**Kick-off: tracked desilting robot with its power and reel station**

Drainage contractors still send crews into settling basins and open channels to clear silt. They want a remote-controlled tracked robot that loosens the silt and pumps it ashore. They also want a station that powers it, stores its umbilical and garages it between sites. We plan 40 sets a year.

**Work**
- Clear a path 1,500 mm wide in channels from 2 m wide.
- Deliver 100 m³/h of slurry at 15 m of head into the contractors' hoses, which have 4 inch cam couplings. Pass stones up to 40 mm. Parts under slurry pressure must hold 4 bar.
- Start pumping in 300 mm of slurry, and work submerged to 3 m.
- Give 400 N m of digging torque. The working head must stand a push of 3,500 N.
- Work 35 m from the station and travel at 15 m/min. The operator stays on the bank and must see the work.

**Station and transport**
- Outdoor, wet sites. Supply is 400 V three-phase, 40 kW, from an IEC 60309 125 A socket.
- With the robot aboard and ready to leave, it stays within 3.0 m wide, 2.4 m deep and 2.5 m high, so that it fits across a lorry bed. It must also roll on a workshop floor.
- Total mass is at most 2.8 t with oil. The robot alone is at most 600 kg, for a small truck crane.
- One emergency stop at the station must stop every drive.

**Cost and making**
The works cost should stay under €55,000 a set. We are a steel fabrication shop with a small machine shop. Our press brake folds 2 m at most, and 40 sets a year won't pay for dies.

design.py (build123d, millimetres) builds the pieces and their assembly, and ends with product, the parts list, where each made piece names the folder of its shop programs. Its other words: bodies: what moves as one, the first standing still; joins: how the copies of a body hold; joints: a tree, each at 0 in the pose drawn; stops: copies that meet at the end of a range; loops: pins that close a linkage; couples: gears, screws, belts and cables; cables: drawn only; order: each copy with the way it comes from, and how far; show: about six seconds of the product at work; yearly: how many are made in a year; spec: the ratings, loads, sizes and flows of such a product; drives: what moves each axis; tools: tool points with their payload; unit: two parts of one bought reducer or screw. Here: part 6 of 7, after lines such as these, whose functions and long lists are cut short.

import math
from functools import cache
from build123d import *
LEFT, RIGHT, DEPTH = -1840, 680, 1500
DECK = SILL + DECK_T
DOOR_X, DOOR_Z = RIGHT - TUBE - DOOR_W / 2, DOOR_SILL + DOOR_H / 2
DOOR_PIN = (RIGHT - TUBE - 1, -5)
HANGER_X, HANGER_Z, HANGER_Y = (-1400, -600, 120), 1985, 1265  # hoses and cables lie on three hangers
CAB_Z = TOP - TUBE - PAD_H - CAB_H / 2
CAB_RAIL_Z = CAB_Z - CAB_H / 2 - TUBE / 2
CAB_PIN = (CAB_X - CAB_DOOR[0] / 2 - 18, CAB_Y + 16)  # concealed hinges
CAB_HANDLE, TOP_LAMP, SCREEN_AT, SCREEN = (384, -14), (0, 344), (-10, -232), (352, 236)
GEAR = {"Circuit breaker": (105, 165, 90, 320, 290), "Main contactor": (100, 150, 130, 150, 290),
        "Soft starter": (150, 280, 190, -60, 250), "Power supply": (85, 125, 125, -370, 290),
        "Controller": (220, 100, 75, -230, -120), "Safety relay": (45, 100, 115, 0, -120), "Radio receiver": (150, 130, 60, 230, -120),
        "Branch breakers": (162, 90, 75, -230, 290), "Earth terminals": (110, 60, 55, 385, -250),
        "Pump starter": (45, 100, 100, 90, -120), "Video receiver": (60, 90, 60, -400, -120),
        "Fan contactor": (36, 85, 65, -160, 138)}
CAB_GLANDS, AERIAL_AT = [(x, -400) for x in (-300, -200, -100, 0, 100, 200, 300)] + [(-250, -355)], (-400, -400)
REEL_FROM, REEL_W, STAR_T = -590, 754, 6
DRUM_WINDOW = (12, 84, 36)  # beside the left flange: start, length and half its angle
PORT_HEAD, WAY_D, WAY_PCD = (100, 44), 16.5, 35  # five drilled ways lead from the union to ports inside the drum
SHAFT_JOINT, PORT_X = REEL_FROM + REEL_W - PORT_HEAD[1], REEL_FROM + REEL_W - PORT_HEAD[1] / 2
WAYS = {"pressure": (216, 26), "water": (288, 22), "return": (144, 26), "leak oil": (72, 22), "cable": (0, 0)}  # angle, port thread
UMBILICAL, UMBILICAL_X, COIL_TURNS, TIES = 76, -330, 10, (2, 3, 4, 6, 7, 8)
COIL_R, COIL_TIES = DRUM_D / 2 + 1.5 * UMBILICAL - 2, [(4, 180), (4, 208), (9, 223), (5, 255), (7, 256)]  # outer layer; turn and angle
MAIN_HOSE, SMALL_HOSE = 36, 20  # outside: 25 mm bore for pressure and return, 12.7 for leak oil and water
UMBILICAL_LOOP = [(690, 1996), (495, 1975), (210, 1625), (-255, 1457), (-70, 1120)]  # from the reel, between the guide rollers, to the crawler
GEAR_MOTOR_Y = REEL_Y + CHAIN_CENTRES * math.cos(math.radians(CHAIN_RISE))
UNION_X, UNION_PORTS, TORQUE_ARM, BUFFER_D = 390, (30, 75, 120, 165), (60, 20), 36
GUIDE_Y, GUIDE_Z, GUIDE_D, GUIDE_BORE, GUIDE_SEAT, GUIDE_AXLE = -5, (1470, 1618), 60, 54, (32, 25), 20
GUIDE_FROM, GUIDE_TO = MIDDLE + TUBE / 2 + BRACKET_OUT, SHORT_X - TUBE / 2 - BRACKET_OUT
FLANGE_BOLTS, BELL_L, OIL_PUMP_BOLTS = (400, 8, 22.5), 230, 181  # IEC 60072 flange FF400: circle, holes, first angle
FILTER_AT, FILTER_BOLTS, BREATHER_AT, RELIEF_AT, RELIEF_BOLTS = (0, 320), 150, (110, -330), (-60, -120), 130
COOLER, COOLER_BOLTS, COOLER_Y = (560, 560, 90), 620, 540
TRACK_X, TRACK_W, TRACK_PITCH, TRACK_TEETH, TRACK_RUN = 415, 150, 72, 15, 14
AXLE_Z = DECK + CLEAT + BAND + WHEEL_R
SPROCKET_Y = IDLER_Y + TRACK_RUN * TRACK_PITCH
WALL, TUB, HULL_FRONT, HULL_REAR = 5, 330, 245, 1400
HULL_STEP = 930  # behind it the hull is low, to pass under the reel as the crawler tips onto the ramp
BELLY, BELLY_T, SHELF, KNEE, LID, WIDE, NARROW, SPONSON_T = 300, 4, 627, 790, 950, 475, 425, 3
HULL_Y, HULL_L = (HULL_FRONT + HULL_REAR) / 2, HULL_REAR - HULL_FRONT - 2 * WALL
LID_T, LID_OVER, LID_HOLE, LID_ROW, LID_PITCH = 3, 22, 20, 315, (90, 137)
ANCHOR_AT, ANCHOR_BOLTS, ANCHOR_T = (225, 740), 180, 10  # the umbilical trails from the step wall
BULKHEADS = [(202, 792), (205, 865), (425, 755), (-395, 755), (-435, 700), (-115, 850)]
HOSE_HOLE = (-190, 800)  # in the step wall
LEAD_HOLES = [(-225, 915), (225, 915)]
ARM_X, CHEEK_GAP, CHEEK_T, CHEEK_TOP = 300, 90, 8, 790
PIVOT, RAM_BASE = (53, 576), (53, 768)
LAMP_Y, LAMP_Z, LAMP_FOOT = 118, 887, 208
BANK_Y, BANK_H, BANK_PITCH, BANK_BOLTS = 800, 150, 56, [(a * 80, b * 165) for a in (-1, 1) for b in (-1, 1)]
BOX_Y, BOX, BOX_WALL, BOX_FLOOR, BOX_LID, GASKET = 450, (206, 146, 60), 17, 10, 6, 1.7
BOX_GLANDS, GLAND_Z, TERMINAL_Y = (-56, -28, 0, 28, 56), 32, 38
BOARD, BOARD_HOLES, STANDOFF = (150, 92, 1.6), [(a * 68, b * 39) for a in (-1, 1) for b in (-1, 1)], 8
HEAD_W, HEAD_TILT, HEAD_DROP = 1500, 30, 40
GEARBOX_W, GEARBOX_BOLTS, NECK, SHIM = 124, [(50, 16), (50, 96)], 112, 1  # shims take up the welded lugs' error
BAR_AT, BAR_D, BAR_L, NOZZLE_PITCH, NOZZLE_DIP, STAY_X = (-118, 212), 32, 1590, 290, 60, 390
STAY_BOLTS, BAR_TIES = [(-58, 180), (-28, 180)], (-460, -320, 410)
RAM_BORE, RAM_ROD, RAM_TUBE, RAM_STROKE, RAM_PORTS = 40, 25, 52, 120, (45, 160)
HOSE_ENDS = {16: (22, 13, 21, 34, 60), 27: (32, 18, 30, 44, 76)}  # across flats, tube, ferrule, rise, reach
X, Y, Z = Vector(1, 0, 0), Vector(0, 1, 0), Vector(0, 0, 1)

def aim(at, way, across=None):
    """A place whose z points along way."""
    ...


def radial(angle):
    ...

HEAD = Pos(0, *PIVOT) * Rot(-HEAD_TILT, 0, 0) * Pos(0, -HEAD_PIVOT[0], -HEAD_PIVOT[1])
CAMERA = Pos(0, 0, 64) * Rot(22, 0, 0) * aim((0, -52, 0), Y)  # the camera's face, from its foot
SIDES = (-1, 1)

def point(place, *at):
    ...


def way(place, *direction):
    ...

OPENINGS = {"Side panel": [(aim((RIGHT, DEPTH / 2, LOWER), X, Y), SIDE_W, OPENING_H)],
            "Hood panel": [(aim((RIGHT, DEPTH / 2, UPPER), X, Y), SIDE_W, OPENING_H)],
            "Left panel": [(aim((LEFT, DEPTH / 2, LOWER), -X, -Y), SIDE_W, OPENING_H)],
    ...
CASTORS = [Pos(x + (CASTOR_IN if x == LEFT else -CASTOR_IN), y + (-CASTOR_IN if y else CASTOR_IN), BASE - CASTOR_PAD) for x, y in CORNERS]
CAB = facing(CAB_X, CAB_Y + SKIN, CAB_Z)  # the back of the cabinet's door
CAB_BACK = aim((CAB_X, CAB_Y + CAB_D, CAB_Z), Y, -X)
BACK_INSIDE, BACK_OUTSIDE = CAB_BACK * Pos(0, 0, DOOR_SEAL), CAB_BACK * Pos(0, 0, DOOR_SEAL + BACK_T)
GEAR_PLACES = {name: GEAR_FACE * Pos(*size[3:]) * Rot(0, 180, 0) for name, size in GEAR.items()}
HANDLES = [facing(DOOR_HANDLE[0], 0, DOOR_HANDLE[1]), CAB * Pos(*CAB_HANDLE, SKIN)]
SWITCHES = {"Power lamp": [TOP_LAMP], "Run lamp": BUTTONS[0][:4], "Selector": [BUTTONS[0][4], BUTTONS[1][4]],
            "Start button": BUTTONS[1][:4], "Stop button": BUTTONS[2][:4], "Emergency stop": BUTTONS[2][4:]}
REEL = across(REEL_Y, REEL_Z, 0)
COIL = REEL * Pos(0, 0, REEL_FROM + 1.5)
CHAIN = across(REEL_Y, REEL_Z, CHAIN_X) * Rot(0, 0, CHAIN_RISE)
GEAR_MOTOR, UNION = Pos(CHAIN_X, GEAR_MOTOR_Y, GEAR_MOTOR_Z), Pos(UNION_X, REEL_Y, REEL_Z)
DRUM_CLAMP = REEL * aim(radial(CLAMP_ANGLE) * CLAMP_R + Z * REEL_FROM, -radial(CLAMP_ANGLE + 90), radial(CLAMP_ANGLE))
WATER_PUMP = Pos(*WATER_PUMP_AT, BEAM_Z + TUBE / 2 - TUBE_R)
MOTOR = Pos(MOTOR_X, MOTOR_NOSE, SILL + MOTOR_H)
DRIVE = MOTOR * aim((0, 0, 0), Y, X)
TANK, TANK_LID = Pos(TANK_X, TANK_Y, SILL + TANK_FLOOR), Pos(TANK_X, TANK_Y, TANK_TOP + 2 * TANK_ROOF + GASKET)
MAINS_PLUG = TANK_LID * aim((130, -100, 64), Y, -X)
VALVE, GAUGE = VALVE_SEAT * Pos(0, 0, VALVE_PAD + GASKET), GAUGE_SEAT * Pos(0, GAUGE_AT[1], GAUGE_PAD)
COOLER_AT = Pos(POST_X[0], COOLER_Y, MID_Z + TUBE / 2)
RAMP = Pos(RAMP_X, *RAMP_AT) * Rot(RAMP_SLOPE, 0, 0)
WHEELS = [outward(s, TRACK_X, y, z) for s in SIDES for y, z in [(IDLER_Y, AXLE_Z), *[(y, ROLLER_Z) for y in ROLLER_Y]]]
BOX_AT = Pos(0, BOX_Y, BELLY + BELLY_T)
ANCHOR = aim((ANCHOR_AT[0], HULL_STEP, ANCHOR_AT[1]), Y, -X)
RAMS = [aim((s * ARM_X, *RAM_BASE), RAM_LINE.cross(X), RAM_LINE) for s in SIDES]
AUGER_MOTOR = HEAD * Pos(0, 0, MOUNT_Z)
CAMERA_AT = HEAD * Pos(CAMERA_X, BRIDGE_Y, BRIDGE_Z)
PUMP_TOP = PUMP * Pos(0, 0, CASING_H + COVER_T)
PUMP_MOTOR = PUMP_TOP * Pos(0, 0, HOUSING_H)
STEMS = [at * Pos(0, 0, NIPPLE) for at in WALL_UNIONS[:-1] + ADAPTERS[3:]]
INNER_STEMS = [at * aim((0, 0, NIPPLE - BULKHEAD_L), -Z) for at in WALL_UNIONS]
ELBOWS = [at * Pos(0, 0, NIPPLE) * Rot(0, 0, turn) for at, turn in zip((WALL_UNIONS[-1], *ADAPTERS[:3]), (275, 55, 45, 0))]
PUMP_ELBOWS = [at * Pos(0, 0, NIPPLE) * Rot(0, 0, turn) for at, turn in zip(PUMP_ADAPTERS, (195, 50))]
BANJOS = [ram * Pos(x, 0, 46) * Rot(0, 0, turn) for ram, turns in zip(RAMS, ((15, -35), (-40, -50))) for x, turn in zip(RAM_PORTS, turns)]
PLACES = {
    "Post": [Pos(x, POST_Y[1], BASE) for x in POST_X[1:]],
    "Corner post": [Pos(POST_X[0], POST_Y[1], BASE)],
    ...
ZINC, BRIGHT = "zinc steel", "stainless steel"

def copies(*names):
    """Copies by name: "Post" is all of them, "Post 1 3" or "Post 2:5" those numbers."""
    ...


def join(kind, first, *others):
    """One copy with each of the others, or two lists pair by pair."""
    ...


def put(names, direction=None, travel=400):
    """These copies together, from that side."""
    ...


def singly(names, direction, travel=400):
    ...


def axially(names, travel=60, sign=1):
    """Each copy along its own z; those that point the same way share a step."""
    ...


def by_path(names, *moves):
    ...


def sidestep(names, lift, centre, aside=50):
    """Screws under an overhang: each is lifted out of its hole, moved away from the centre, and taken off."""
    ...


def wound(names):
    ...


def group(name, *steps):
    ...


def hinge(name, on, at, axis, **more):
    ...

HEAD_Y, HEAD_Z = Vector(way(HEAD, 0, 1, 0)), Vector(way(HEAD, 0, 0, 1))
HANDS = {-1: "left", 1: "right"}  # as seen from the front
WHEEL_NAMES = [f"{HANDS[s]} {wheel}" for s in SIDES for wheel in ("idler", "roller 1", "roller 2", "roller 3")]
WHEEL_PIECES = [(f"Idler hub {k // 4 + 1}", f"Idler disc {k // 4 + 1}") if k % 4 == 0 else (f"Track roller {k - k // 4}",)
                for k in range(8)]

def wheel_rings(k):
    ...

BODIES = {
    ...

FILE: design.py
    "head": copies("Trough", "End plate", "Gearbox lug", "Motor mount", "Lift arm", "Arm boss", "Arm bush", "Grease nipple", "Bar lug",
                   "Camera bridge", "Pump seat", "Intake side", "Intake floor", "End flange", "Flange screw", "Auger bearing inner",
                   "Gearbox case", "Gearbox bolt", "Auger motor", "Auger motor bolt", "Auger motor nut", "Spray bar", "Nozzle",
                   "Jet with thread lock", "Bar plug", "Bar inlet", "Bar stay", "Stay bolt", "Camera", "Camera window", "Lamp bolt 3",
                   "Lamp nut 3", "Pump casing", "Pump cover",
                   "Casing screw", "Housing screw", "Casing cord", "Cover ring", "Motor ring", "Face seal seat", "Rim bolt",
                   "Bearing housing", "Oil plug", "Bearing spacer", "Bearing sleeve", "Pump bearing outer", "Pump seal", "Pump motor",
                   "Thrust bearing outer", "Pump motor bolt", "Pipe flange", "Pipe screw", "Discharge pipe", "Pipe elbow",
                   "Hose coupling", "Hose elbow 2:4", "Pump elbow", "Port adapter 1:3", "Pump adapter", "Gearbox shim", "Auger seal sleeve",
                   "Cover pin", "Throat screw with thread lock", "Arm tab", "Trough bolt", "Gearbox rib"),
    **{f"{HANDS[s]} barrel": copies(f"Cylinder barrel {n}", f"Banjo {2 * n - 1} {2 * n}") for n, s in enumerate(SIDES, 1)},
    **{f"{HANDS[s]} rod": copies(f"Cylinder rod {n}", f"Cylinder fork {n}", f"Rod pin {n}", f"End washer {6 + n}",
                                 f"End bolt with thread lock {6 + n}") for n, s in enumerate(SIDES, 1)},
    "auger": copies("Auger tube", "Auger hub", "Auger end", "Auger disc", "Left flight", "Right flight", "Shear bolt", "Shear nut",
                    "Auger paddle", "Auger bearing outer", "Auger seal", "Gearbox output"),
    "auger motor": copies("Gearbox input", "Auger coupling", "Auger motor shaft"),
    "impeller": copies("Impeller", "Pump shaft", "Pump key", "Pump bearing inner", "Face seal head", "Pump coupling", "Pump motor shaft",
                       "Thrust bearing inner", "End washer 9", "End bolt with thread lock 9"),
    "reel": copies("Reel shaft", "Reel tail", "Reel collar", "Reel star", "Reel ring", "Reel drum", "Umbilical coil", "Reel sprocket",
                   "Drum lip", "Drum clamp", "Clamp bolt with thread lock", "Pillow block ring", "Grub screw", "Union rotor",
                   "Union screw with thread lock"),
    "reel motor": copies("Gear motor shaft", "Drive sprocket", "Pinion washer", "Pinion bolt with thread lock"),
    "oil pump": copies("Main motor rotor", "Jaw coupling", "Oil pump shaft"),
    "lower guide": copies("Guide roller 1", "Guide hub 1 2", "Guide bush 1 2"),
    "upper guide": copies("Guide roller 2", "Guide hub 3 4", "Guide bush 3 4"),
    "service door": copies("Service door", "Door leaf", "Hinge screw", "Hinge nut", "Handle base 1", "Panel nut 1"),
    "service handle": copies("Handle grip 1", "Handle cam 1", "Cam screw 1"),
    "control door": copies("Control door", "Door rib", "Earth stud 1", "Earth washer 1", "Earth lug 1", "Earth nut 1", "Pivot leaf",
                           *SWITCHES, "Selector knob", "Start cap", "Stop cap", "Emergency stop mushroom", "Panel nut 2:18",
                           "Touch screen", "Screen glass", "Screen screw", "Clip rivet", "Handle base 2"),
    "control handle": copies("Handle grip 2", "Handle cam 2", "Cam screw 2"),
    "ramp": copies("Ramp side", "Ramp rung", "Tread plate", "Ramp eye", "Ramp chain"),
    **{f"castor {n}": [f"Castor fork-{n}"] for n in range(1, 5)},
    **{f"castor wheel {n}": [f"Castor wheel-{n}"] for n in range(1, 5)},
}

TRAVEL_OUT, RAMP_LIFT, DOOR_SWING, CAB_SWING = 450, 40, 174, 95
JOINTS = [
    # The crawler drives down the ramp and away as far as its umbilical reaches
    {"name": "travel", "type": "slide", "on": "frame", "moves": "crawler", "at": [0, HULL_Y, DECK], "axis": [0, -1, 0],
     "range": [0, DEPTH], "lifts_off": True, "comes_out": True},
    *[hinge(f"{HANDS[s]} track", "crawler", (s * TRACK_X, SPROCKET_Y, AXLE_Z), X, moves=f"{HANDS[s]} sprocket") for s in SIDES],
    *[hinge(name, "crawler", at.position, X) for name, at in zip(WHEEL_NAMES, WHEELS)],
    hinge("head lift", "crawler", (0, *PIVOT), X, moves="head", range=[0, HEAD_DROP], after={"travel": TRAVEL_OUT}),
    *[hinge(f"{HANDS[s]} barrel", "crawler", (s * ARM_X, *RAM_BASE), X) for s in SIDES],
    *[{"name": f"{HANDS[s]} rod", "type": "slide", "on": f"{HANDS[s]} barrel", "moves": f"{HANDS[s]} rod",
       "at": point(ram, RAM_STROKE, 0, 0), "axis": way(ram, 1, 0, 0), "range": [-1, RAM_STROKE - 1]} for s, ram in zip(SIDES, RAMS)],
    hinge("auger", "head", HEAD.position, -X),  # forward, both screws feed to the middle
    hinge("auger motor", "head", point(HEAD, 0, 0, NECK), HEAD_Z),
    hinge("impeller", "head", PUMP_TOP.position, HEAD_Z),
    hinge("reel", "frame", REEL.position, X),
    hinge("reel motor", "frame", GEAR_MOTOR.position, X),
    hinge("oil pump", "frame", MOTOR.position, Y),
    *[hinge(name, "frame", ((GUIDE_FROM + GUIDE_TO) / 2, GUIDE_Y, z), X) for name, z in zip(("lower guide", "upper guide"), GUIDE_Z)],
    hinge("service door", "frame", (*DOOR_PIN, DOOR_Z), Z, range=[0, DOOR_SWING], after={"service handle": 90}),
    hinge("service handle", "service door", HANDLES[0].position, -Y, range=[0, 90], holds_by=["Handle base-1", "Handle grip-1"]),
    hinge("control door", "frame", (*CAB_PIN, CAB_Z), -Z, range=[0, CAB_SWING], after={"control handle": 90}),
    hinge("control handle", "control door", HANDLES[1].position, Y, range=[0, 90], holds_by=["Handle base-2", "Handle grip-2"]),
    # The ramp lifts until it meets the parked head; with the crawler out it would fold further
    hinge("ramp", "frame", RAMP.position, -X, range=[0, RAMP_LIFT], holds_by="hand"),
    *[hinge(f"castor {n}", "frame", at.position, Z) for n, at in enumerate(CASTORS, 1)],
    *[hinge(f"castor wheel {n}", f"castor {n}", at.position, way(at, 0, 0, 1), holds_by=[f"Castor fork-{n}", f"Castor wheel-{n}"])
      for n, at in enumerate(PLACES["Castor wheel"], 1)],
]

# Steel is MIG welded, sheet and stainless are TIG welded
WELDS = [
    ("Corner post", "Pack rail 2 3", "Rear lintel", "Side rail 1 4", "Cooler rail", "Corner tab 9 12 13 16 18 19 22 23", "Lifting lug 3 4",
     "Castor pad 2"),
    ("Post 1", "Bay rail 2", "Bay lintel 2", "Pack rail 2 3", "Rear lintel", "Side rail 2 5", "Reel beam", "Corner tab 17 20 21 24"),
    ("Post 2", "Bay rail 2", "Bay lintel 2", "Side rail 3 6 7", "Corner tab 2 3 6 7 25 28", "Gusset 2", "Lifting lug 7 8", "Castor pad 4"),
    ("Left post", "Pack rail 1", "Pack lintel", "Cabinet rail", "Side rail 1 4", "Cooler rail", "Corner tab 10 11 14 15 29",
     "Lifting lug 1 2", "Castor pad 1"),
    ("Middle post", "Bay rail 1", "Bay lintel 1", "Pack rail 1", "Pack lintel", "Cabinet rail", "Side rail 2 5", "Reel beam",
     "Corner tab 30", "Roller bracket 1", "Splash plate"),
    ("Door post", "Bay rail 1", "Bay lintel 1", "Side rail 3 6 7", "Corner tab 1 4 5 8", "Gusset 1", "Lifting lug 5 6", "Castor pad 3"),
    ("Short post 1", "Bay lintel 1", "Drive beam", "Gusset 1", "Roller bracket 2", "Door keeper"),
    ("Short post 2", "Bay lintel 2", "Drive beam", "Corner tab 26 27", "Gusset 2"),
    ("Bay rail 1", "Castor pad 3", "Deck", "Ramp lug 1 2"),
    ("Bay rail 2", "Castor pad 4", "Deck"),
    ("Bay rail 3", "Side rail 2 3", "Deck"),
    ("Bay rail 4", "Side rail 2 3", "Deck"),
    ("Bay lintel 1", "Lifting lug 5", "Pad 7"),
    ("Bay lintel 2", "Hose hanger 2 3", "Corner tab 27 28", "Lifting lug 7", "Pad 8"),
    ("Pack rail 1", "Corner tab 29 30", "Castor pad 1"),
    ("Pack rail 2", "Corner tab 17 18", "Castor pad 2"),
    ("Pack rail 3", "Corner tab 19 20 21 22"),
    ("Rear lintel", "Hose hanger 1", "Corner tab 23 24", "Lifting lug 3", "Pad 6"),
    ("Pack lintel", "Lifting lug 1", "Pad 5 9 10"),
    ("Motor beam 1", "Side rail 1 2", "Beam sleeve 1 2"),
    ("Motor beam 2", "Side rail 1 2", "Beam sleeve 3 4"),
    ("Motor beam 3", "Side rail 1 2", "Beam sleeve 5 6"),
    ("Side rail 1", "Corner tab 9 10", "Castor pad 1 2"),
    ("Side rail 3", "Corner tab 1 2", "Castor pad 3 4"),
    ("Side rail 4", "Corner tab 15 16", "Lifting lug 2 4", "Pad 1 2"),
    ("Side rail 5", "Pad 11"),
    ("Side rail 6", "Corner tab 7 8", "Lifting lug 6 8", "Pad 3 4"),
    ("Side rail 7", "Corner tab 3 4 5 6"),
    ("Cooler rail", "Corner tab 11 12 13 14"),
    ("Reel beam", "Beam sleeve 7 8", "Splash plate"),
    ("Drive beam", "Motor shelf", "Union shelf", "Pump shelf", "Beam sleeve 9 10"),
    ("Corner tab 25", "Gusset 2"),
    ("Corner tab 26", "Gusset 2"),
    ("Lifting lug 1", "Lifting lug 2"),
    ("Lifting lug 3", "Lifting lug 4"),
    ("Lifting lug 5", "Lifting lug 6"),
    ("Lifting lug 7", "Lifting lug 8"),
    ("Deck", "Track guide 1 2"),
    ("Ramp side 1", "Ramp rung 1 2 3", "Tread plate", "Ramp eye 1"),
    ("Ramp side 2", "Ramp rung 1 2 3", "Tread plate", "Ramp eye 2"),
    ("Ramp rung 1", "Tread plate"),
    ("Ramp rung 2", "Tread plate"),
    ("Ramp rung 3", "Tread plate"),
    ("Hood frame", "Hood"),
    ("Guide roller 1", "Guide hub 1 2"),
    ("Guide roller 2", "Guide hub 3 4"),
    ("Roof 1", "Roof 2"),
    ("Cabinet front", "Cabinet side 1 2", "Cabinet end 1 2"),
    ("Cabinet side 1", "Cabinet end 1 2", "Back seat", "Door seat", "Pivot base 1 2"),
    ("Cabinet side 2", "Cabinet end 1 2", "Back seat", "Door seat"),
    ("Cabinet end 1", "Back seat", "Door seat"),
    ("Cabinet end 2", "Back seat", "Door seat"),
    ("Back seat", "Back stud"),
    ("Cabinet back", "Plate pad"),
    ("Door seat", "Pivot base 1 2"),
    ("Control door", "Door rib 1 2 3 4", "Pivot leaf 1 2"),
    ("Door rib 1", "Door rib 3 4", "Pivot leaf 1"),
    ("Door rib 2", "Door rib 3 4", "Pivot leaf 2"),
    ("Reel shaft", "Reel tail", "Reel collar 2", "Reel star 2", "Reel sprocket"),
    ("Reel tail", "Reel collar 1", "Reel star 1"),
    ("Reel star 1", "Reel ring 1", "Reel drum", "Drum lip"),
    ("Reel drum", "Drum lip"),
    ("Reel star 2", "Reel ring 2", "Reel drum"),
    ("Tank floor", "Tank front", "Tank rear", "Tank baffle"),
    ("Tank front", "Tank rear", "Tank rim", "Tank baffle", "Valve pad"),
    ("Tank rear", "Tank rim", "Tank baffle", "Gauge pad"),
    ("Front wall", "Tub side 1 2", "Belly", "Sponson 1 2", "Wall rib 1 2", "Cheek 1 2 3 4", "Cheek box 1 2", "Lifting eye 1 2"),
    ("Step wall", "Tub side 1 2", "Sponson 1 2", "Anchor plate", "Wall rib 3", "Tail tab 1 2", "Lifting eye 3 4"),
    ("Rear wall", "Tub side 1 2", "Belly", "Tail tab 3 4"),
    ("Tub side 1", "Belly", "Sponson 1", "Motor doubler 1", "Tail tab 1 4", "Tension block 1"),
    ("Tub side 2", "Belly", "Sponson 2", "Motor doubler 2", "Tail tab 2 3", "Tension block 2"),
    ("Sponson 1", "Wall rib 1"),
    ("Sponson 2", "Wall rib 2 3"),
    ("Wall rib 3", "Anchor plate"),
    ("Cheek 1", "Cheek box 1"),
    ("Cheek 2", "Cheek box 1"),
    ("Cheek 3", "Cheek box 2"),
    ("Cheek 4", "Cheek box 2"),
    ("Sprocket hub 1", "Track sprocket 1"),
    ("Sprocket hub 2", "Track sprocket 2"),
    ("Idler hub 1", "Idler disc 1"),
    ("Idler hub 2", "Idler disc 2"),
    ("Trough", "End plate 1 2", "Gearbox lug 1 2", "Motor mount", "Lift arm 1 2", "Bar lug 1 2", "Camera bridge", "Pump seat",
     "Intake side 1 2", "Intake floor", "Gearbox rib"),
    ("Lift arm 1", "Arm boss 1", "Arm tab 1"),
    ("Lift arm 2", "Arm boss 2", "Arm tab 2"),
    ("Pump seat", "Intake side 1 2", "Intake floor"),
    ("Intake side 1", "Intake floor"),
    ("Intake side 2", "Intake floor"),
    ("Auger tube 1", "Auger hub 1", "Auger end 1", "Left flight 1 2 3 4"),
    ("Auger tube 2", "Auger hub 2", "Auger end 2", "Right flight 1 2 3 4"),
    ("Auger hub 1", "Left flight 1", "Auger paddle 1"),
    ("Auger hub 2", "Right flight 1", "Auger paddle 2"),
    ("Auger end 1", "Auger disc 1", "Left flight 4"),
    ("Auger end 2", "Auger disc 2", "Right flight 4"),
    ("Spray bar", "Nozzle 1 2 3 4 5 6", "Bar plug", "Bar inlet", "Bar stay 1 2"),
    ("Pipe flange", "Discharge pipe"),
    ("Discharge pipe", "Pipe elbow"),
    ("Pipe elbow", "Hose coupling"),
    ("Track guard 1", "Tension block 3"),
    ("Track guard 2", "Tension block 4"),
    ("Control door", "Earth stud 1"),
    ("Cabinet side 1", "Earth stud 2"),
    ("Cabinet rail", "Earth stud 3"),
    ("Chain guard outer 1", "Chain guard strap"),
    *[(f"Chain guard rim {n}", f"Chain guard inner {n}", f"Chain guard outer {n}", f"Chain guard tab {2 * n - 1} {2 * n}") for n in (1, 2)],
]
JOINS = [pair for first, *others in WELDS for pair in join("weld", first, *others)]
JOINS += [pair for k, pieces in enumerate(WHEEL_PIECES) for pair in join("press", pieces[0], *wheel_rings(k))]
JOINS += (join("press", "Auger end", "Auger bearing outer") + join("press", "Auger end", "Auger seal")
          + join("press", "Arm boss 1 1 2 2", "Arm bush") + join("press", "Guide hub", "Guide bush")
          + join("press", "Pump shaft", "Thrust bearing inner", "Pump bearing inner") + join("press", "Pump shaft", "Face seal head")
          + join("press", "Bearing housing", "Pump seal", "Face seal seat")
          + join("glue", "Wheel axle", "Axle spacer") + join("glue", "Door seat", "Door seal") + join("linked", "Ramp eye 2", "Ramp chain")
          + join("glue", "Back seat", "Back seal") + join("rests", "Tank top", "Mains plug") + join("rests", "Pump shelf", "Radio transmitter")
          + join("press", "Rotary union", "Torque buffer") + join("press", "Pump casing", "Cover pin")
          + join("press", "End flange", "Auger seal sleeve") + join("press", "Wheel axle", "Wheel seal sleeve 1 3 5 7 9 11 13 15")
          + join("press", "Axle spacer", "Wheel seal sleeve 2 4 6 8 10 12 14 16"))
for host, numbers in {"Left post": "1:5", "Middle post": "6:9", "Pack lintel": "10 11 24 25", "Cabinet rail": "12:15", "Motor beam 2": "16 18",
                      "Motor beam 3": "17 19", "Cooler rail": "20 21", "Drive beam": "22 23", "Rear lintel": "26 27",
                      "Corner post": "28 29"}.items():
    JOINS += join("crimp", host, f"Frame rivet nut {numbers}")
JOINS += (join("crimp", "Door post", "Post rivet nut") + join("crimp", "Sponson 1", "Hull rivet nut 1:6 13 14")
          + join("crimp", "Sponson 2", "Hull rivet nut 7:12 15 16") + join("crimp", "Control door", "Clip rivet"))


def wheel_steps(k):
    out, first, last = X * SIDES[k // 4], 2 * k + 1, 2 * k + 2
    return group(WHEEL_NAMES[k], put(WHEEL_PIECES[k][0]), *[put(disc, out, 150) for disc in WHEEL_PIECES[k][1:]],
                 put(f"Wheel bearing inner {first}, Wheel bearing outer {first}", -out, 40),
                 put(f"Wheel bearing inner {last}, Wheel bearing outer {last}", out, 40),
                 put(f"Wheel seal {first}, Wheel seal sleeve {first}", -out, 30),
                 put(f"Wheel seal {last}, Wheel seal sleeve {last}", out, 30), put(f"Wheel axle {k + 1}", -out, 180),
                 put(f"Axle spacer {k + 1}", out, 40)) + put(f"@{WHEEL_NAMES[k]}", out, 250)


def side_steps(n):
    """The running gear of one side."""
    out, name, guard = X * SIDES[n - 1], f"{HANDS[SIDES[n - 1]]} sprocket", f"{HANDS[SIDES[n - 1]]} track guard"
    return (by_path(f"Travel motor {n}, Travel motor shaft {n}", -out * 130, Z * 700)
            + axially(f"Travel motor bolt with thread lock {4 * n - 3}:{4 * n}")
            + group(name, put(f"Sprocket hub {n}"), put(f"Track sprocket {n}", out, 80)) + put(f"@{name}", out, 150)
            + put(f"End washer {n}", out, 40) + axially(f"End bolt with thread lock {n}")
            + axially(f"Tension nut {n}", 30) + axially(f"Tension screw {n}", 210)
            + sum((wheel_steps(k) for k in range(4 * n - 4, 4 * n)), []) + put(f"Guard stay {2 * n - 1} {2 * n}", out, 200)
            + by_path(f"Axle bolt with thread lock {6 * n - 5}", -out * 27, -Y * 60, -Z * 300)
            + by_path(f"Axle bolt with thread lock {6 * n - 4}:{6 * n - 2}", -out * 150, -Z * 300)
            + by_path(f"Axle bolt with thread lock {6 * n - 1} {6 * n}", -out * 150, Z * 700)
            + wound(f"Track {n}")  # the endless track is levered on with the idler slid back
            + group(guard, put(f"Track guard {n}"), put(f"Tension block {n + 2}", -out, 50), axially(f"Tension nut {n + 2}", 30),
                    axially(f"Tension screw {n + 2}", 210))
            + put(f"@{guard}", out, 100) + axially(f"Guard bolt with thread lock {6 * n - 5}:{6 * n}"))


def screw_steps(n, flights):
    out, name = X * SIDES[n - 1], f"{HANDS[SIDES[n - 1]]} screw"
    return (group(name, put(f"Auger end {n}"), put(f"Auger disc {n}", -out, 30), put(f"Auger tube {n}", -out, 60),
                  put(f"Auger hub {n}", -out, 60), singly(flights, out, 800), put(f"Auger paddle {n}", -out, 60),
                  put(f"Auger bearing inner {n}, Auger bearing outer {n}", out, 40),
                  put(f"Auger seal {n}, Auger seal sleeve {n}", out, 30))
            + put(f"@{name}", out, 100) + axially(f"Shear bolt {n}", 100) + axially(f"Shear nut {n}", 30))


def guard_steps(n, name, *more):
    """One half of the chain's guard."""
    return group(name, put(f"Chain guard rim {n}"), put(f"Chain guard inner {n}", -X, 50), put(f"Chain guard outer {n}", X, 50),
                 put(f"Chain guard tab {2 * n - 1}", -Y, 50), put(f"Chain guard tab {2 * n}", Y, 50), *more)


FRAME_STEPS = (
    put("Corner post") + put("Pack rail 2 3, Rear lintel", Y) + put("Post 1", Y) + put("Bay rail 2, Bay lintel 2", Y) + put("Post 2", Y)
    + put("Short post 2", Y) + put("Side rail, Cooler rail, Reel beam, Drive beam", -Y, 1500)
    + put("Left post, Middle post, Door post", -Y) + put("Pack rail 1, Pack lintel, Cabinet rail, Bay rail 1, Bay lintel 1", -Y)
    + put("Short post 1", -Y) + put("Motor beam, Bay rail 3 4", -Z, 100) + put("Beam sleeve", Z, 80)
    + put("Castor pad, Hose hanger", -Z, 100) + put("Splash plate", -X, 100) + axially("Earth stud 3")
    + axially("Corner tab", 100) + put("Gusset 1, Door keeper", -Y, 100) + put("Gusset 2", Y, 100) + singly("Lifting lug", Z, 200)
    + put("Pad 1:8 11", Z, 100) + put("Pad 9 10, Roller bracket, Ramp lug", -Y, 150)
    + put("Motor shelf", Z, 700) + put("Union shelf, Pump shelf", X, 500) + put("Deck", -Y, 1600) + put("Track guide", -Y, 1600)
    + group("ramp", put("Ramp rung"), put("Ramp side 1", -X, 100), put("Ramp side 2", X, 100), put("Tread plate", way(RAMP, 0, 0, 1), 100),
            put("Ramp eye 1", -X, 100), put("Ramp eye 2", X, 100))
    + put("@ramp", way(RAMP, 0, -1, 0), 200) + axially("Ramp screw with thread lock", 70)
    + axially("Frame rivet nut 1:13 16:29, Post rivet nut", 30) + by_path("Frame rivet nut 14 15", Z * 30, -Y * 200) + axially("Blanking bolt")
    + axially("Earth washer 3") + axially("Earth lug 3") + axially("Earth nut 3")
    + wound("Ramp chain")  # its first link is opened and closed in the eye
    + sum((put(f"Castor plate {n}, Castor fork {n}, Castor wheel {n}", -Z, 100) for n in range(1, 5)), []) + axially("Castor bolt", 18))
PACK_STEPS = (
    group("power pack", put("Main motor, Main motor rotor"), put("Jaw coupling", Y, 200), put("Bell housing", Y, 300),
          put("Oil pump, Oil pump shaft", Y, 120), axially("Bell bolt, Oil pump bolt", 70), sidestep("Bell nut", 24, DRIVE, 180))
    + by_path("@power pack", Z * 20, -X * 700) + axially("Beam bolt 5:8", 115) + axially("Beam nut 5:8", 30)
    + group("tank", put("Tank floor"), put("Tank front", Z), put("Tank baffle", Z), put("Tank rear", Z, 900), put("Tank rim", Z),
            axially("Valve pad, Gauge pad"), put("Tank gasket", Z), put("Tank top", Z), axially("Tank bolt"),
            put("Return filter, Breather, Relief block", Z, 450),
            axially("Level gauge, Drain plug, Valve gasket"),
            put("Suction valve, Valve handwheel", -Y, 100), sidestep("Valve bolt", 26, VALVE, 30), axially("Fitting bolt, Gauge bolt", 200))
    + put("@tank", Z, 2000) + put("Foot bolt 1:4", Z, 2000) + put("Mains plug", Z, 1200))

CABINET_STEPS = (
    group("cabinet", put("Cabinet front"), put("Cabinet side", Y), put("Cabinet end", Y), put("Door seat", Y), put("Control door", -Y, 60),
          singly("Door rib", Y),
          put("Pivot base 1, Pivot leaf 1", Y), put("Pivot base 2, Pivot leaf 2", Y), put("Back seat", Y, 100),
          axially("Back stud"), axially("Earth stud 1 2"),
          wound("Door seal"),  # a strip, laid on the coated seat with the door open
          put("Back seal", Y, 40), axially("Earth washer 1 2"), axially("Earth lug 1 2"), axially("Earth nut 1 2"),
          put("Power lamp, Run lamp", -Y, 80), put("Selector, Selector knob", -Y, 80),
          put("Start button, Start cap", -Y, 80), put("Stop button, Stop cap", -Y, 80),
          put("Emergency stop, Emergency stop mushroom", -Y, 80),
          put("Touch screen, Screen glass", -Y, 80), put("Handle base 2, Handle grip 2", -Y, 60), put("Panel nut 2:18", Y),
          axially("Screen screw, Clip rivet"), put("Handle cam 2", Y), axially("Cam screw 2"))
    + put("@cabinet", -Y, 400) + by_path("Frame bolt 14 15", Z * 120, Y * 320, Z * 1200)
    + by_path("Cabinet bolt 1 2", Z * -120, Y * 320, Z * 400)
    + group("switchgear", put("Cabinet back"), put("Plate pad", -Y, 50), put("Mounting plate", -Y, 50), axially("Cabinet bolt 3:6", 40),
            put(", ".join(GEAR), -Y, 100), axially("Switchgear screw", 40), axially("Power gland, Signal gland, Aerial"),
            axially("Power gland nut, Signal gland nut"))
    + by_path("@switchgear", Y * 240, Z * 1200) + axially("Back nut", 40) + by_path("Oil cooler", Z * 10, -X * 400)
    + axially("Foot bolt 5 6", 40))
REEL_STEPS = (
    group("reel", put("Reel shaft"), put("Reel tail", -X, 100), put("Reel star 1", -X, 250), put("Reel drum", X, 1000),
          put("Drum lip", X, 1000), put("Reel star 2", X), put("Reel ring 1", -X, 100), put("Reel ring 2", X, 100),
          put("Reel sprocket", X, 200), put("Reel collar 1", -X, 150), put("Reel collar 2", X, 200),
          by_path("Drum clamp", X * 10, Vector(way(DRUM_CLAMP, -35, 0, 80)), -X * 300), axially("Clamp bolt with thread lock"),
          wound("Umbilical coil"),
          put("Pillow block 1, Pillow block ring 1", -X, 120), put("Pillow block 2, Pillow block ring 2", X, 200),
          axially("Grub screw", 15))
    + by_path("@reel", Z * 445, X * 100, Z * 900) + by_path("Beam bolt 1 2", Z * 130, -X * 200, Z * 800) + put("Beam bolt 3 4", Z, 900)
    + by_path("Beam nut 1:4", -Z * 120, X * 45, -Y * 1100)
    + group("reel drive", put("Gear motor, Gear motor shaft"), put("Drive sprocket", -X, 80), put("Pinion washer", -X, 40),
            axially("Pinion bolt with thread lock")) + put("@reel drive", Z, 800) + axially("Gear motor bolt", 40)
            + axially("Gear motor nut", 30)
    + group("union", put("Rotary union, Union rotor"), put("Torque buffer", -Z, 50), axially("Port adapter 4", 30)) + put("@union", X, 400)
    + axially("Union screw with thread lock", 30) + axially("Hose stem 6", 30)
    + put("Water pump", Z, 700) + axially("Water pump bolt with thread lock", 700) + put("Radio transmitter", Z, 700)
    + wound("Reel chain")  # laid on open, and closed by its joining link
    + guard_steps(1, "lower guard", put("Chain guard strap", X, 50)) + by_path("@lower guard", -Z * 220, -Y * 1500)
    + by_path("Foot bolt 7 8", -X * 26, -Z * 220, -Y * 1500) + guard_steps(2, "upper guard") + put("@upper guard", Z, 700)
    + axially("Chain guard bolt", 700) + by_path("Chain guard nut", way(CHAIN, 0, -330, 0), -Y * 1500)
    + group("lower guide", put("Guide roller 1"), axially("Guide hub 1 2", 50, -1), axially("Guide bush 1 2", 50, -1),
            put("Guide axle 1", X, 800)) + put("@lower guide", -Y, 150)
    + group("upper guide", put("Guide roller 2"), axially("Guide hub 3 4", 50, -1), axially("Guide bush 3 4", 50, -1),
            put("Guide axle 2", X, 800)) + put("@upper guide", -Y, 150)
    + axially("Guide bolt", 28) + put("Tie sleeve", Y, 60) + put("Tie rod", Z, 340) + axially("Tie nut", 40))
HULL_STEPS = (
    put("Belly") + put("Front wall", -Y) + put("Rear wall", Y) + put("Tub side 1", -X) + put("Tub side 2", X)
    + put("Tension block 1, Motor doubler 1", -X, 100) + put("Tension block 2, Motor doubler 2", X, 100) + put("Sponson 1", -X)
    + put("Sponson 2", X)
    + put("Step wall", Z) + put("Wall rib, Tail tab", Z) + put("Anchor plate", Z) + put("Cheek 2 3", -Y) + put("Cheek box", -Y)
    + put("Cheek 1 4", -Y) + put("Lifting eye 1 2", -Y) + put("Lifting eye 3 4", Y)
    + wound("Window trim")  # a strip, pressed on along the edge
    + axially("Hull rivet nut", 30) + axially("Hose grommet", 30) + side_steps(1) + side_steps(2)
    + group("control box", put("Control box"), axially("Standoff", 70), put("Driver board", Z, 80), axially("Board screw"),
            axially("Cable gland 1:5"), put("Box gasket", Z, 40), put("Box lid", Z, 40), axially("Lid screw with thread lock"))
    + put("@control box", Z, 700) + axially("Box screw with thread lock") + by_path("Valve bank", Z * 120, -Y * 120, Z * 600)
    + axially("Bank bolt") + axially("Bank nut") + axially("Cable gland 6 7, Bulkhead union")
    + sum((by_path(f"Bulkhead nut {n}", Y * 200, -X * x / 2, Z * 400) for n, (x, _) in enumerate(BULKHEADS + LEAD_HOLES, 1)), [])
    + sum((by_path(f"Hose stem {n}", Y * 180, -X * x / 2, Z * 400) for n, (x, _) in enumerate(BULKHEADS, 7)), [])
    + axially("Hose stem 1:5, Hose elbow 1") + put("Lamp, Lamp lens", Z, 200)
    + by_path("Lamp bolt 1", Z * 42, -X * 400) + by_path("Lamp bolt 2", Z * 42, X * 400) + axially("Lamp nut 1 2", 600)
    + axially("Side cover, Lid, Tail cover", 120) + axially("Cover bolt with thread lock, Tail bolt", 30)
    + axially("Umbilical head") + axially("Anchor screw with thread lock", 200))
PUMP_STEPS = (
    group("pump shaft", put("Pump shaft"), put("Thrust bearing inner, Thrust bearing outer", -HEAD_Z, 120),
          put("Bearing spacer", HEAD_Z, 100), put("Pump bearing inner, Pump bearing outer", HEAD_Z, 80), put("Pump key 2", X, 20),
          put("Pump coupling", HEAD_Z, 60)))
HEAD_STEPS = (
    put("Trough") + put("End plate 1", -X, 100) + put("End plate 2", X, 100) + put("Gearbox lug, Gearbox rib", -HEAD_Y, 300)
    + put("Intake floor", HEAD_Y) + put("Intake side", HEAD_Y) + put("Pump seat", HEAD_Y)
    + sum((group(f"{HANDS[s]} arm", put(f"Lift arm {n}"), put(f"Arm boss {n}", X * s, 100)) + put(f"@{HANDS[s]} arm", HEAD_Y + HEAD_Z)
           for n, s in enumerate(SIDES, 1)), [])
    + axially("Arm tab") + axially("Trough bolt", 30) + put("Motor mount, Bar lug", HEAD_Z)
    + put("Camera bridge", HEAD_Z) + put("Arm bush 1 3", -X, 60) + put("Arm bush 2 4", X, 60) + axially("Grease nipple", 20)
    + group("auger", put("Gearbox case, Gearbox output, Gearbox input"), screw_steps(1, "Left flight"), screw_steps(2, "Right flight"))
    + by_path("@auger", -HEAD_Z * 12, -HEAD_Y * 400) + by_path("Gearbox shim 1 3", -HEAD_Z * 70, -HEAD_Y * 300)
    + put("Gearbox shim 2 4", -HEAD_Y, 300)
    + sum((by_path(f"Gearbox bolt {n}", X * s * 31, HEAD_Z * z, -HEAD_Y * 300)
           for n, s, z in ((1, -1, -80), (2, -1, 10), (3, 1, -80), (4, 1, 10))), [])
    + axially("End flange", 60, -1) + axially("Flange screw") + put("Auger coupling", HEAD_Z, 200)
    + put("Auger motor, Auger motor shaft", HEAD_Z, 150)
    + sum((by_path(f"Auger motor bolt {n}", -HEAD_Z * 42, X * s * 60, HEAD_Z * 500) for n, s in enumerate(SIDES, 1)), [])
    + sidestep("Auger motor nut", 20.5, AUGER_MOTOR) + axially("Port adapter 1 2") + axially("Hose elbow 2 3")
    + put("Pump casing", HEAD_Z) + axially("Casing screw", 200) + axially("Casing cord, Cover pin")
    + group("pump top", put("Pump cover"), axially("Cover ring"), axially("Bearing housing"), axially("Housing screw"),
            axially("Oil plug"), put("Pump seal", HEAD_Z, 200), put("Face seal seat", -HEAD_Z, 60),
            PUMP_STEPS, put("@pump shaft", HEAD_Z, 300), put("Bearing sleeve", HEAD_Z, 100), put("Face seal head", -HEAD_Z, 80),
            put("Pump key 1", X, 20), put("Impeller", -HEAD_Z, 80), put("End washer 9", -HEAD_Z, 30),
            axially("End bolt with thread lock 9"))
    + put("@pump top", HEAD_Z, 300) + axially("Rim bolt", 30) + axially("Motor ring") + put("Pump motor, Pump motor shaft", HEAD_Z, 100)
    + sidestep("Pump motor bolt", 26, PUMP_MOTOR) + axially("Pump adapter") + axially("Pump elbow")
    + group("spray bar", put("Spray bar"), put("Bar stay 1", -X, 500), put("Bar stay 2", X, 500), axially("Nozzle"),
            axially("Jet with thread lock"), axially("Bar plug, Bar inlet"), axially("Port adapter 3"), axially("Hose elbow 4"))
    + put("@spray bar", HEAD_Z, 150) + axially("Stay bolt", 30)
    + put("Camera, Camera window", HEAD_Z, 150) + axially("Lamp bolt 3", 30) + by_path("Lamp nut 3", -HEAD_Z * 15, -HEAD_Y * 300))
CRAWLER_STEPS = (
    HULL_STEPS + group("head", HEAD_STEPS) + put("@head", -Y, 600) + by_path("Pivot pin 1", X * 115, Z * 700)
    + by_path("Pivot pin 2", -X * 115, -Y * 90, Z * 700)
    + sum((by_path(f"Cylinder barrel {n}, Cylinder rod {n}, Cylinder fork {n}", -Y * 5 + Z * 200) for n in (1, 2)), [])
    + by_path("Cylinder pin 1", X * 115, Z * 400) + by_path("Cylinder pin 2", -X * 115, -Y * 60, Z * 400)
    + by_path("Rod pin 1", X * 45, HEAD_Z * 500) + by_path("Rod pin 2", -X * 45, HEAD_Z * 500)
    + axially("End washer 3:8", 300) + axially("End bolt with thread lock 3:8", 300)
    + group("discharge", put("Pipe flange"), put("Discharge pipe", HEAD_Z, 100), put("Pipe elbow", HEAD_Z, 100), axially("Hose coupling"))
    + by_path("@discharge", HEAD_Z * 20, X * 28, Z * 700)
    + sum((by_path(f"Pipe screw {n}", HEAD_Z * 41, X * x, Z * 900) for n, x in ((1, -10), (2, -10), (3, -60), (4, 20))), [])
    + by_path("Throat screw with thread lock", HEAD_Z * 400, X * 60, Z * 900)
    + axially("Banjo", 300))
SKIN_STEPS = (
    put("Service door", -Y, 100) + put("Post leaf 1, Door leaf 1", -Y, 60) + put("Post leaf 2, Door leaf 2", -Y, 60)
    + axially("Hinge screw, Post screw") + axially("Hinge nut", 20)
    + put("Handle base 1, Handle grip 1", -Y, 60)
    + sum((by_path(name, Y * 120, Z * 600) for name in ("Panel nut 1", "Handle cam 1", "Cam screw 1")), [])
    + group("hood", put("Hood frame"), put("Hood", X, 100), put("Hood panel", -X, 100), axially("Hood bolt"), axially("Hood nut"))
    + put("@hood", X, 100)
    + axially(", ".join(name for name in OPENINGS if name != "Hood panel") + ", Fascia", 100)
    + group("roof", put("Roof 1"), put("Roof 2", X, 100)) + put("@roof", Z, 200) + axially("Panel bolt, Frame bolt 1:13"))

def cable(d, body, *corners, sweep=None, finish="black rubber"):
    """A hose or cable on a body by its corners, which it rounds."""
    bodies, points = [], []
    for corner in corners:
        if isinstance(corner, str):
            body = corner
        else:
            bodies.append(body)
            points.append(Vector(corner))
    legs = [b - a for a, b in zip(points, points[1:])]
    turns = [0] + [math.tan(math.radians(a.get_angle(b)) / 2) for a, b in zip(legs, legs[1:])] + [0]
    shares = [leg.length / (a + b or 1) for leg, a, b in zip(legs, turns, turns[1:])]  # the largest radius that each leg has room for
    cuts = [0] + [turn * min(a, b, sweep or 40 * d) for turn, a, b in zip(turns[1:], shares, shares[1:])] + [0]
    through = []
    for k, leg in enumerate(legs):
        heading = leg.normalized()
        if turns[k] > 0.4:  # the crown of a sharp bend
            before = legs[k - 1].normalized()
            through.append((bodies[k], points[k] + (heading - before).normalized() * cuts[k] / turns[k] * (math.hypot(1, turns[k]) - 1),
                            (heading + before).normalized()))
        ends = [(bodies[k], points[k] + heading * cuts[k], heading), (bodies[k + 1], points[k + 1] - heading * cuts[k + 1], heading)]
        through += ends if leg.length - cuts[k] - cuts[k + 1] > d / 2 else [ends[k == len(legs) - 1]]
    return {"d": d, "finish": finish, "through": [[on, [round(v, 2) for v in at], [round(v, 4) for v in heading]]
            for on, at, heading in through]}


def tie(body, at, heading, d=UMBILICAL, out=None):
    """A white tie round the umbilical's sleeve or a tube; on the coil, only the part that lies toward out."""
    place, radius = aim(at, heading, out), d / 2 + 2.5
    turns = [place * Rot(0, 0, angle) for angle in (range(0, 360, 59) if out is None else (-60, 0, 60))]
    return {"d": 5, "finish": "white nylon", "through": [[body, point(turn, radius, 0, 0), way(turn, 0, 1, 0)] for turn in turns]}


def mouth(fitting, start, heading, lead):
    """Where a hose leaves a fitting, and its first corner."""
    return [point(fitting, *start), point(fitting, *(Vector(start) + heading * lead))]


def stem(n, lead):
    return mouth(STEMS[n], (0, 0, 55), Z, lead)


def elbow(n, lead):
    return mouth(ELBOWS[n], (HOSE_ENDS[16][4], 0, HOSE_ENDS[16][3]), X, lead)


def pump_elbow(n, lead):
    return mouth(PUMP_ELBOWS[n], (HOSE_ENDS[27][4], 0, HOSE_ENDS[27][3]), X, lead)


def banjo(n, lead):
    return mouth(BANJOS[n], (65, 0, 9), X, lead)


def bulkhead(n, lead=90):
    return mouth(INNER_STEMS[n], (0, 0, 55), Z, lead)


def bank(section, x, lead=120):
    """Down into a section of the valve bank: cylinders, auger, slurry pump, left track, right track."""
    return [(x, BANK_Y + (section - 2) * BANK_PITCH, BELLY + BELLY_T + BANK_H + z) for z in (lead, 0)]


def box_gland(n, lead):
    return [point(BOX_AT, BOX_GLANDS[n], y, z)
            for y, z in ((BOX[1] / 2 + lead, GLAND_Z), (TERMINAL_Y + 10, GLAND_Z), (TERMINAL_Y, BOX_FLOOR + STANDOFF + BOARD[2] + 5))]


def cabinet_gland(n, inside=90, outside=110):
    return [point(CAB_BACK, *CAB_GLANDS[n], z) for z in (-inside, outside)]


def terminal(name, x, side, lead=60):
    """A terminal on the top (1) or the bottom (-1) of a unit in the cabinet, and the first corner."""
    return [point(GEAR_PLACES[name], x, side * (GEAR[name][1] / 2 + z), 36) for z in (0, lead)]


def lug(n, lead):
    return mouth(PLACES["Earth lug"][n], (26, 0, 4), X, lead)


def earth(*corners):
    return cable(6, "frame", *corners, sweep=24, finish="#7fb52a plastic")


def hung(d, y, *xs):
    """Corners of a run on the hangers; thin lines are tied on top of the main hoses."""
    return [(x, y, HANGER_Z + d / 2 + MAIN_HOSE * (d < MAIN_HOSE)) for x in xs]


def door_lead(d, start, *ends):
    """From a unit to the door's hinge side, down in a loop that twists, and along the back of the door."""
    x, y, z = CAB_PIN[0] + 66, CAB_PIN[1] + 84, start[-1][2]
    return cable(d, "frame", *start, (start[-1][0], y + 60, z), (x, y + 60, z), (x, y, z - 160), "control door", (x + 20, y - 20, z - 260),
                 *[point(CAB, *at) for at in ends], sweep=8 * d, finish="grey plastic")


def reel_line(d, name, side, rise, radius, passing):
    """From its port in the reel's shaft, round the shaft inside the drum, to its place in the umbilical's end at the clamp."""
    angle = WAYS[name][0]
    inside = [point(REEL, *(radial(a) * r + Z * x)) for a, r, x in ((angle, PORT_HEAD[0] / 2, PORT_X), (angle, radius, PORT_X),
                                                                   (passing, radius, -80))]
    end = [point(DRUM_CLAMP, side, y + rise, z) for y, z in ((250, 140 - rise), (UMBILICAL / 2, 140 - rise), (UMBILICAL / 2, 20))]
    return cable(d, "reel", *inside, *end, sweep=120 - rise)


def in_anchor(x, z, lead):
    """Where a line of the umbilical leaves the anchor inside the hull, and its first corner."""
    return [(ANCHOR_AT[0] + x, HULL_STEP + y, ANCHOR_AT[1] + z) for y in (10, -lead)]


# Parked, the umbilical lies over the lid and turns back behind it; as the crawler drives out, it trails straight from the anchor
TURN_Y, ON_LID = HULL_REAR + 30, LID + LID_T + UMBILICAL / 2
UMBILICAL_RUN = cable(UMBILICAL, "frame", *[(UMBILICAL_X, y, z) for y, z in UMBILICAL_LOOP], (UMBILICAL_X, 330, ON_LID), "crawler",
                      (UMBILICAL_X, HULL_STEP + 60, ON_LID), (UMBILICAL_X, TURN_Y, ON_LID - 70), point(ANCHOR, 0, 0, TURN_Y - HULL_STEP),
                      point(ANCHOR, 0, 0, 10), sweep=600)
BANK_REAR = BANK_Y + 145

# Rails: 400 V 3~ from the mains plug by 4 x 16 mm2 through the 80 A circuit breaker; three branches of 6 A; 24 V 20 A from the power supply;
# 5 V 0.2 A on the driver board; oil at 160 bar, 130 l/min from the oil pump through the relief block, the rotary union and the umbilical
# to the valve bank, and back through cooler and filter. At full flow the umbilical loses 12 bar and the rest 18, which leaves 130 at the motors.
# The pump motor's leak oil has a line of its own to the tank (1 to 4 bar); the orbital motors drain into their return through check valves.
# Water, 20 l/min: from the water pump at 12 bar through union and umbilical to the jets, at 8 bar.
# Main motor, 68 A: main contactor and soft starter, cabinet gland 3. Cooler fan, 0.7 A: a branch breaker and the fan contactor, gland 4.
# Water pump, 2.6 A: the fan's branch breaker and the pump starter, which the controller switches, gland 8.
# Reel motor, 2 A, and its brake: a branch breaker, the controller's inverter and brake output, gland 2. Unloading solenoid, 1.3 A: safety relay, gland 6.
# Reel encoder: the controller, in the slip ring's cable; it stops tracks and reel while two turns are still on the drum.
# The emergency stop opens the safety relay, which drops the main and the fan contactor, the pump starter, the inverter, the unloading solenoid and the crawler's 24 V.
# Buttons, lamps, touch screen and radio receiver: the controller, by the door leads. The receiver's aerial stands outside the rear wall.
# Earth: from the plug to the earth terminals, and on to each motor in its cable, and to the masked studs of door, cabinet and frame (gland 7).
# Crawler, 24 V 6 A on 2 x 4 mm2 (2.7 V lost in 50 m), RS-485 and video on a twisted pair each: gland 1, slip ring, umbilical, box gland 1.
# Video: from the camera's balanced output, past the board, to the video receiver and the touch screen.
# Travel, auger and pump motors and the cylinders: a section of the valve bank each, whose ten coils of 0.8 A the driver board switches, box gland 3.
# Lamps, 0.75 A each, and camera, 0.35 A: the driver board, box glands 2, 4 and 5.
CABLES = [
    UMBILICAL_RUN,
    *[tie(*UMBILICAL_RUN["through"][n]) for n in TIES],
    *[tie("head", point(HEAD, x, *BAR_AT), X, BAR_D) for x in BAR_TIES],
    *[tie("reel", point(COIL * Rot(0, 0, angle), COIL_R, 0, UMBILICAL / 2 + turn * (UMBILICAL - 1)), way(COIL, *radial(angle + 90)),
          out=way(COIL, *radial(angle))) for turn, angle in COIL_TIES],
    # hoses to the head, each with the slack for its whole lift; the one over the lid draws on its loop behind the step wall
    cable(17, "crawler", *stem(0, 30), (130, -80, 825), "head", (170, -235, 705), *elbow(1, 60)[::-1]),
    cable(17, "crawler", *stem(1, 170), (190, -175, 865), "head", (200, -145, 745), *elbow(2, 90)[::-1]),
    cable(24, "head", *pump_elbow(0, 85), (-150, 230, 1010), "crawler", (HOSE_HOLE[0], 450, LID + 17),
          *[(HOSE_HOLE[0], HULL_STEP + y, z) for y, z in ((250, LID + 17), (250, HOSE_HOLE[1]), (-110, HOSE_HOLE[1]))], *bank(2, -25, 180),
          sweep=90),
    cable(24, "head", *pump_elbow(1, 52), (192, 165, 480), "crawler", (90, 380, 480), (105, 660, 720), *bank(2, 25, 300)),
    cable(17, "crawler", *elbow(0, 170), "head", (-165, 35, 550), point(PUMP_MOTOR, -75, 0, 32), point(PUMP_MOTOR, -39.5, 0, 32)),
    cable(17, "crawler", *stem(2, 150), (420, -70, 600), "head", (470, -150, 540), (790, -170, 530), *elbow(3, 130)[::-1]),
    cable(13, "left barrel", *banjo(0, 105), (-245, -185, 680), (-265, -95, 662), (-385, -60, 675), "crawler", *stem(3, 120)[::-1]),
    cable(13, "left barrel", *banjo(1, 80), (-440, -190, 700), "crawler", *stem(4, 200)[::-1]),
    cable(13, "right barrel", *banjo(2, 70), (212, -95, 660), "crawler", (205, 150, 595), (205, 400, 595), *bank(0, 33, 140)),
    cable(13, "right barrel", *banjo(3, 70), (205, -185, 640), (228, -60, 600), "crawler", (210, 150, 565), (190, 400, 555),
          *bank(0, 11, 100)),
    # hoses in the hull
    *[cable(d, "crawler", *bulkhead(n), *bank(section, x, lead))
      for d, n, section, x, lead in ((17, 0, 1, -25, 280), (17, 1, 1, 25, 400), (13, 3, 0, -11, 200), (13, 4, 0, -33, 150))],
    *[cable(17, "crawler", *[(s * 202, SPROCKET_Y + y, AXLE_Z + 62 + z) for z in (0, lead)], *bank(section, s * x, lead + 7))
      for s, section in zip(SIDES, (3, 4)) for y, x, lead in ((-16, 30, 90), (16, 8, 120))],
    # pressure and return go on from the anchor in steel pipe 30 x 2.5
    cable(30, "crawler", *in_anchor(0, 18, 165), (245, 765, 395), (245, 1085, 395), (25, 1085, 395), (25, BANK_REAR, 395), sweep=100,
          finish=ZINC),
    cable(30, "crawler", *in_anchor(0, -18, 120), (200, 810, 350), (200, 1130, 350), (-25, 1130, 350), (-25, BANK_REAR, 350), sweep=100,
          finish=ZINC),
    cable(17, "crawler", *in_anchor(26, 0, 290), *bulkhead(2, 150)[::-1], sweep=120),
    cable(17, "crawler", *bulkhead(5, 130), *in_anchor(-26, 0, 270)[::-1], sweep=100),
    # the crawler's cables
    cable(10, "crawler", *in_anchor(24, -17, 250), (-56, 613, 500), *box_gland(0, 90), sweep=70),
    cable(10, "crawler", (0, BANK_Y - 145, BELLY + BELLY_T + GLAND_Z), *box_gland(2, 0)[1:], sweep=70),
    *[cable(7, "crawler", (s * (ARM_X - 23), LAMP_Y + 50, LAMP_Z), (x, LAMP_Y + 50, z), (x, HULL_FRONT + 70, z), (s * 150, 600, 500),
            *box_gland(n, 70), sweep=45) for s, (x, z), n in zip(SIDES, LEAD_HOLES, (1, 3))],
    cable(7, "head", *mouth(CAMERA_AT * CAMERA, (0, 0, 100), Z, 50), (100, -30, 700), (120, 80, 610), "crawler", (128, 215, 570),
          (150, 600, 420), *box_gland(4, 90), sweep=90),
    # the station's hoses
    cable(50, "frame", *mouth(VALVE, (0, 0, 170), Z, 190), (-1340, 80, 690), (-1300, 900, 700),
          *[point(DRIVE, 0, -90 - z, BELL_L + 150) for z in (195, 0)], sweep=260),
    cable(MAIN_HOSE, "frame", *mouth(DRIVE, (0, 0, BELL_L + 265), Z, 130), (-1330, 1390, 800), (-1330, 1100, 1060),
          *mouth(TANK_LID * Pos(*RELIEF_AT), (-50, 0, 58), -X, 210)[::-1], sweep=150),
    cable(MAIN_HOSE, "frame", *mouth(TANK_LID * Pos(*RELIEF_AT), (0, 50, 58), Y, 160), *hung(MAIN_HOSE, 1300, -1070, 450),
          *hung(MAIN_HOSE, 960, 430), *mouth(UNION, (UNION_PORTS[0], 70, 0), Y, 140)[::-1], sweep=130),
    cable(MAIN_HOSE, "frame", *mouth(UNION, (UNION_PORTS[1], 70, 0), Y, 180), *hung(MAIN_HOSE, 1000, 500),
          *hung(MAIN_HOSE, 1340, 500, -1600), *mouth(COOLER_AT, (30, 230, COOLER[1]), Z, 280)[::-1], sweep=130),
    cable(SMALL_HOSE, "frame", *mouth(UNION, (UNION_PORTS[2], 70, 0), Y, 240), *hung(SMALL_HOSE, 1060, 560),
          *hung(SMALL_HOSE, 1320, 560, -900), *hung(SMALL_HOSE, 1150, -900), *mouth(TANK_LID * Pos(*RELIEF_AT), (50, 0, 58), X, 120)[::-1],
          sweep=70),
    cable(19, "frame", *mouth(DRIVE * Pos(0, 0, BELL_L), (0, -90, 105), -Y, 615), (-1300, 620, 1120),
          *mouth(TANK_LID * Pos(*RELIEF_AT), (0, -50, 58), -Y, 120)[::-1], sweep=90),
    cable(MAIN_HOSE, "frame", *mouth(COOLER_AT, (30, COOLER[0] / 2, 60), Y, 150), (-1450, 1180, 1200),
          *mouth(TANK_LID * Pos(*FILTER_AT) * Rot(0, 0, 225), (85, 0, 50), X, 150)[::-1], sweep=130),
    cable(17, "frame", *mouth(WATER_PUMP, (0, -40, 165), Z, 110), (555, 480, 1710), *stem(5, 120)[::-1], sweep=80),
    reel_line(MAIN_HOSE, "pressure", 18, 0, 245, 250), reel_line(MAIN_HOSE, "return", -18, 0, 215, 195),
    reel_line(SMALL_HOSE, "leak oil", 0, 25, 210, -25), reel_line(SMALL_HOSE, "water", 0, -25, 200, 280),
    reel_line(10, "cable", -17, 24, 150, -45),
    cable(UMBILICAL, "reel", *[point(DRUM_CLAMP, 0, UMBILICAL / 2, z) for z in (20, -75)],
          *[point(REEL, *(radial(angle) * r + Z * (REEL_FROM + DRUM_WINDOW[0] + DRUM_WINDOW[1] / 2))) for angle, r in ((2, 345), (26, 352))],
          sweep=400),
    # the station's cables; the mains lead is drawn without its stowed length
    cable(20, "frame", *mouth(MAINS_PLUG, (0, 0, 0), -Z, 110), (-1336, 480, 1134), *cabinet_gland(4, 110)[::-1][1:], (-1600, 177, 1300),
          *terminal("Circuit breaker", -34, -1, 160)[::-1], sweep=100),
    cable(16, "frame", *terminal("Circuit breaker", 32, 1, 90), *terminal("Main contactor", 32, 1, 98)[::-1]),
    cable(16, "frame", *terminal("Main contactor", 32, -1, 190), *terminal("Soft starter", -40, -1, 85)[::-1]),
    cable(20, "frame", *terminal("Soft starter", 30, -1, 130), (-1146, 135, 1300), *cabinet_gland(2, 130, 100), (-1530, 560, 1100),
          point(MOTOR, 0, -200, 320), sweep=100),
    cable(8, "frame", terminal("Branch breakers", -61, -1)[0], terminal("Fan contactor", 9, 1)[0]),
    cable(6, "frame", *terminal("Safety relay", 0, 1, 50), (-1200, 242, 1590), (-1120, 242, 1590),
          *terminal("Fan contactor", -10, -1, 40)[::-1], sweep=30, finish="blue plastic"),
    cable(10, "frame", *terminal("Fan contactor", 10, -1, 50), (-1330, 140, 1520), *cabinet_gland(3, 110),
          *mouth(COOLER_AT, (COOLER[2] + 135, 0, COOLER[1] / 2), X, 120)[::-1], sweep=80),
    cable(8, "frame", *terminal("Circuit breaker", -32, 1, 40), (-1588, 157, 1975), (-1006, 157, 1975),
          *terminal("Branch breakers", 0, 1, 70)[::-1], sweep=40),
    cable(8, "frame", *terminal("Branch breakers", 0, -1, 70), *terminal("Controller", -40, 1, 200)[::-1], sweep=40),
    cable(8, "frame", *terminal("Branch breakers", 36, -1, 70), *terminal("Power supply", -28, -1, 52)[::-1], sweep=40),
    cable(8, "frame", *terminal("Power supply", 28, -1), *terminal("Controller", 80, 1)[::-1], finish="blue plastic"),
    cable(6, "frame", *terminal("Controller", -95, -1, 45), *terminal("Safety relay", 18, -1, 45)[::-1], sweep=30, finish="blue plastic"),
    cable(6, "frame", *terminal("Safety relay", -18, 1), (-1400, 187, 1640), *terminal("Main contactor", 0, -1, 50)[::-1][:1],
          point(GEAR_PLACES["Main contactor"], 0, -75, 60), sweep=30, finish="blue plastic"),
    cable(6, "frame", *terminal("Radio receiver", 40, -1, 75), *terminal("Controller", -70, -1, 90)[::-1], sweep=30, finish="blue plastic"),
    cable(8, "frame", *terminal("Safety relay", -18, -1, 110), *cabinet_gland(5, 70), (-1200, 700, 1260),
          *mouth(TANK_LID * Pos(*RELIEF_AT), (0, 0, 170), Z, 90)[::-1], sweep=50),
    cable(12, "frame", *terminal("Controller", -30, -1, 110), *cabinet_gland(1, 90), *hung(12, 400, -800), *hung(12, 1302, -800, 400),
          *hung(12, GEAR_MOTOR_Y + 55, 540), *mouth(GEAR_MOTOR, (225, 55, 195), X, 99)[::-1], sweep=55),
    cable(12, "frame", *terminal("Controller", 70, -1, 110), *cabinet_gland(0, 90, 85), *hung(12, 370, -940), *hung(12, 1340, -940, 620),
          *mouth(UNION, (240, 0, 45), Z, 200)[::-1], sweep=55),
    cable(8, "frame", *terminal("Branch breakers", -20, -1, 230), *terminal("Pump starter", 0, 1, 100)[::-1], sweep=40),
    cable(6, "frame", *terminal("Controller", -50, -1, 130), *terminal("Pump starter", -12, -1, 130)[::-1], sweep=30, finish="blue plastic"),
    cable(10, "frame", *terminal("Pump starter", 12, -1, 150), *cabinet_gland(7, 110, 140), *hung(10, 430, -770), *hung(10, 1288, -770, 370),
          *hung(10, 430, 370), *mouth(WATER_PUMP, (0, 100, 190), Z, 100)[::-1], sweep=55),
    cable(5, "frame", *terminal("Radio receiver", -40, -1, 150), *[point(BACK_INSIDE, *AERIAL_AT, z) for z in (-70, -10)], sweep=30),
    cable(6, "frame", *terminal("Video receiver", 0, -1, 150), *[point(CAB_BACK, *CAB_GLANDS[0], z) for z in (-90, -30)], sweep=30),
    cable(6, "frame", *terminal("Power supply", 10, -1, 90), *terminal("Video receiver", 15, 1, 90)[::-1], sweep=30, finish="blue plastic"),
    door_lead(6, terminal("Video receiver", -15, 1, 160), (-300, SCREEN_AT[1] + 30, -85), (SCREEN_AT[0], SCREEN_AT[1] + 30, -85),
              (SCREEN_AT[0], SCREEN_AT[1] + 30, -43)),
    earth(*terminal("Earth terminals", 45, -1, 40), (-1430, 200, 1214), point(CAB_BACK, *CAB_GLANDS[4], -40)),
    earth(*terminal("Earth terminals", 20, -1, 60), (-1250, 190, 1190), point(CAB_BACK, *CAB_GLANDS[2], -40)),
    earth(*terminal("Earth terminals", -10, -1, 80), *cabinet_gland(6, 70, 60), (-1536, 340, CAB_RAIL_Z - 20), *lug(2, 70)[::-1]),
    earth(*terminal("Earth terminals", -40, 1, 50), (-1690, 110, 1364), *lug(1, 50)[::-1]),
    earth(*terminal("Earth terminals", 0, 1, 150), (-1645, 80, 1464), (-1645, 80, 1340), "control door", (-1600, 30, 1270),
          *lug(0, 50)[::-1]),
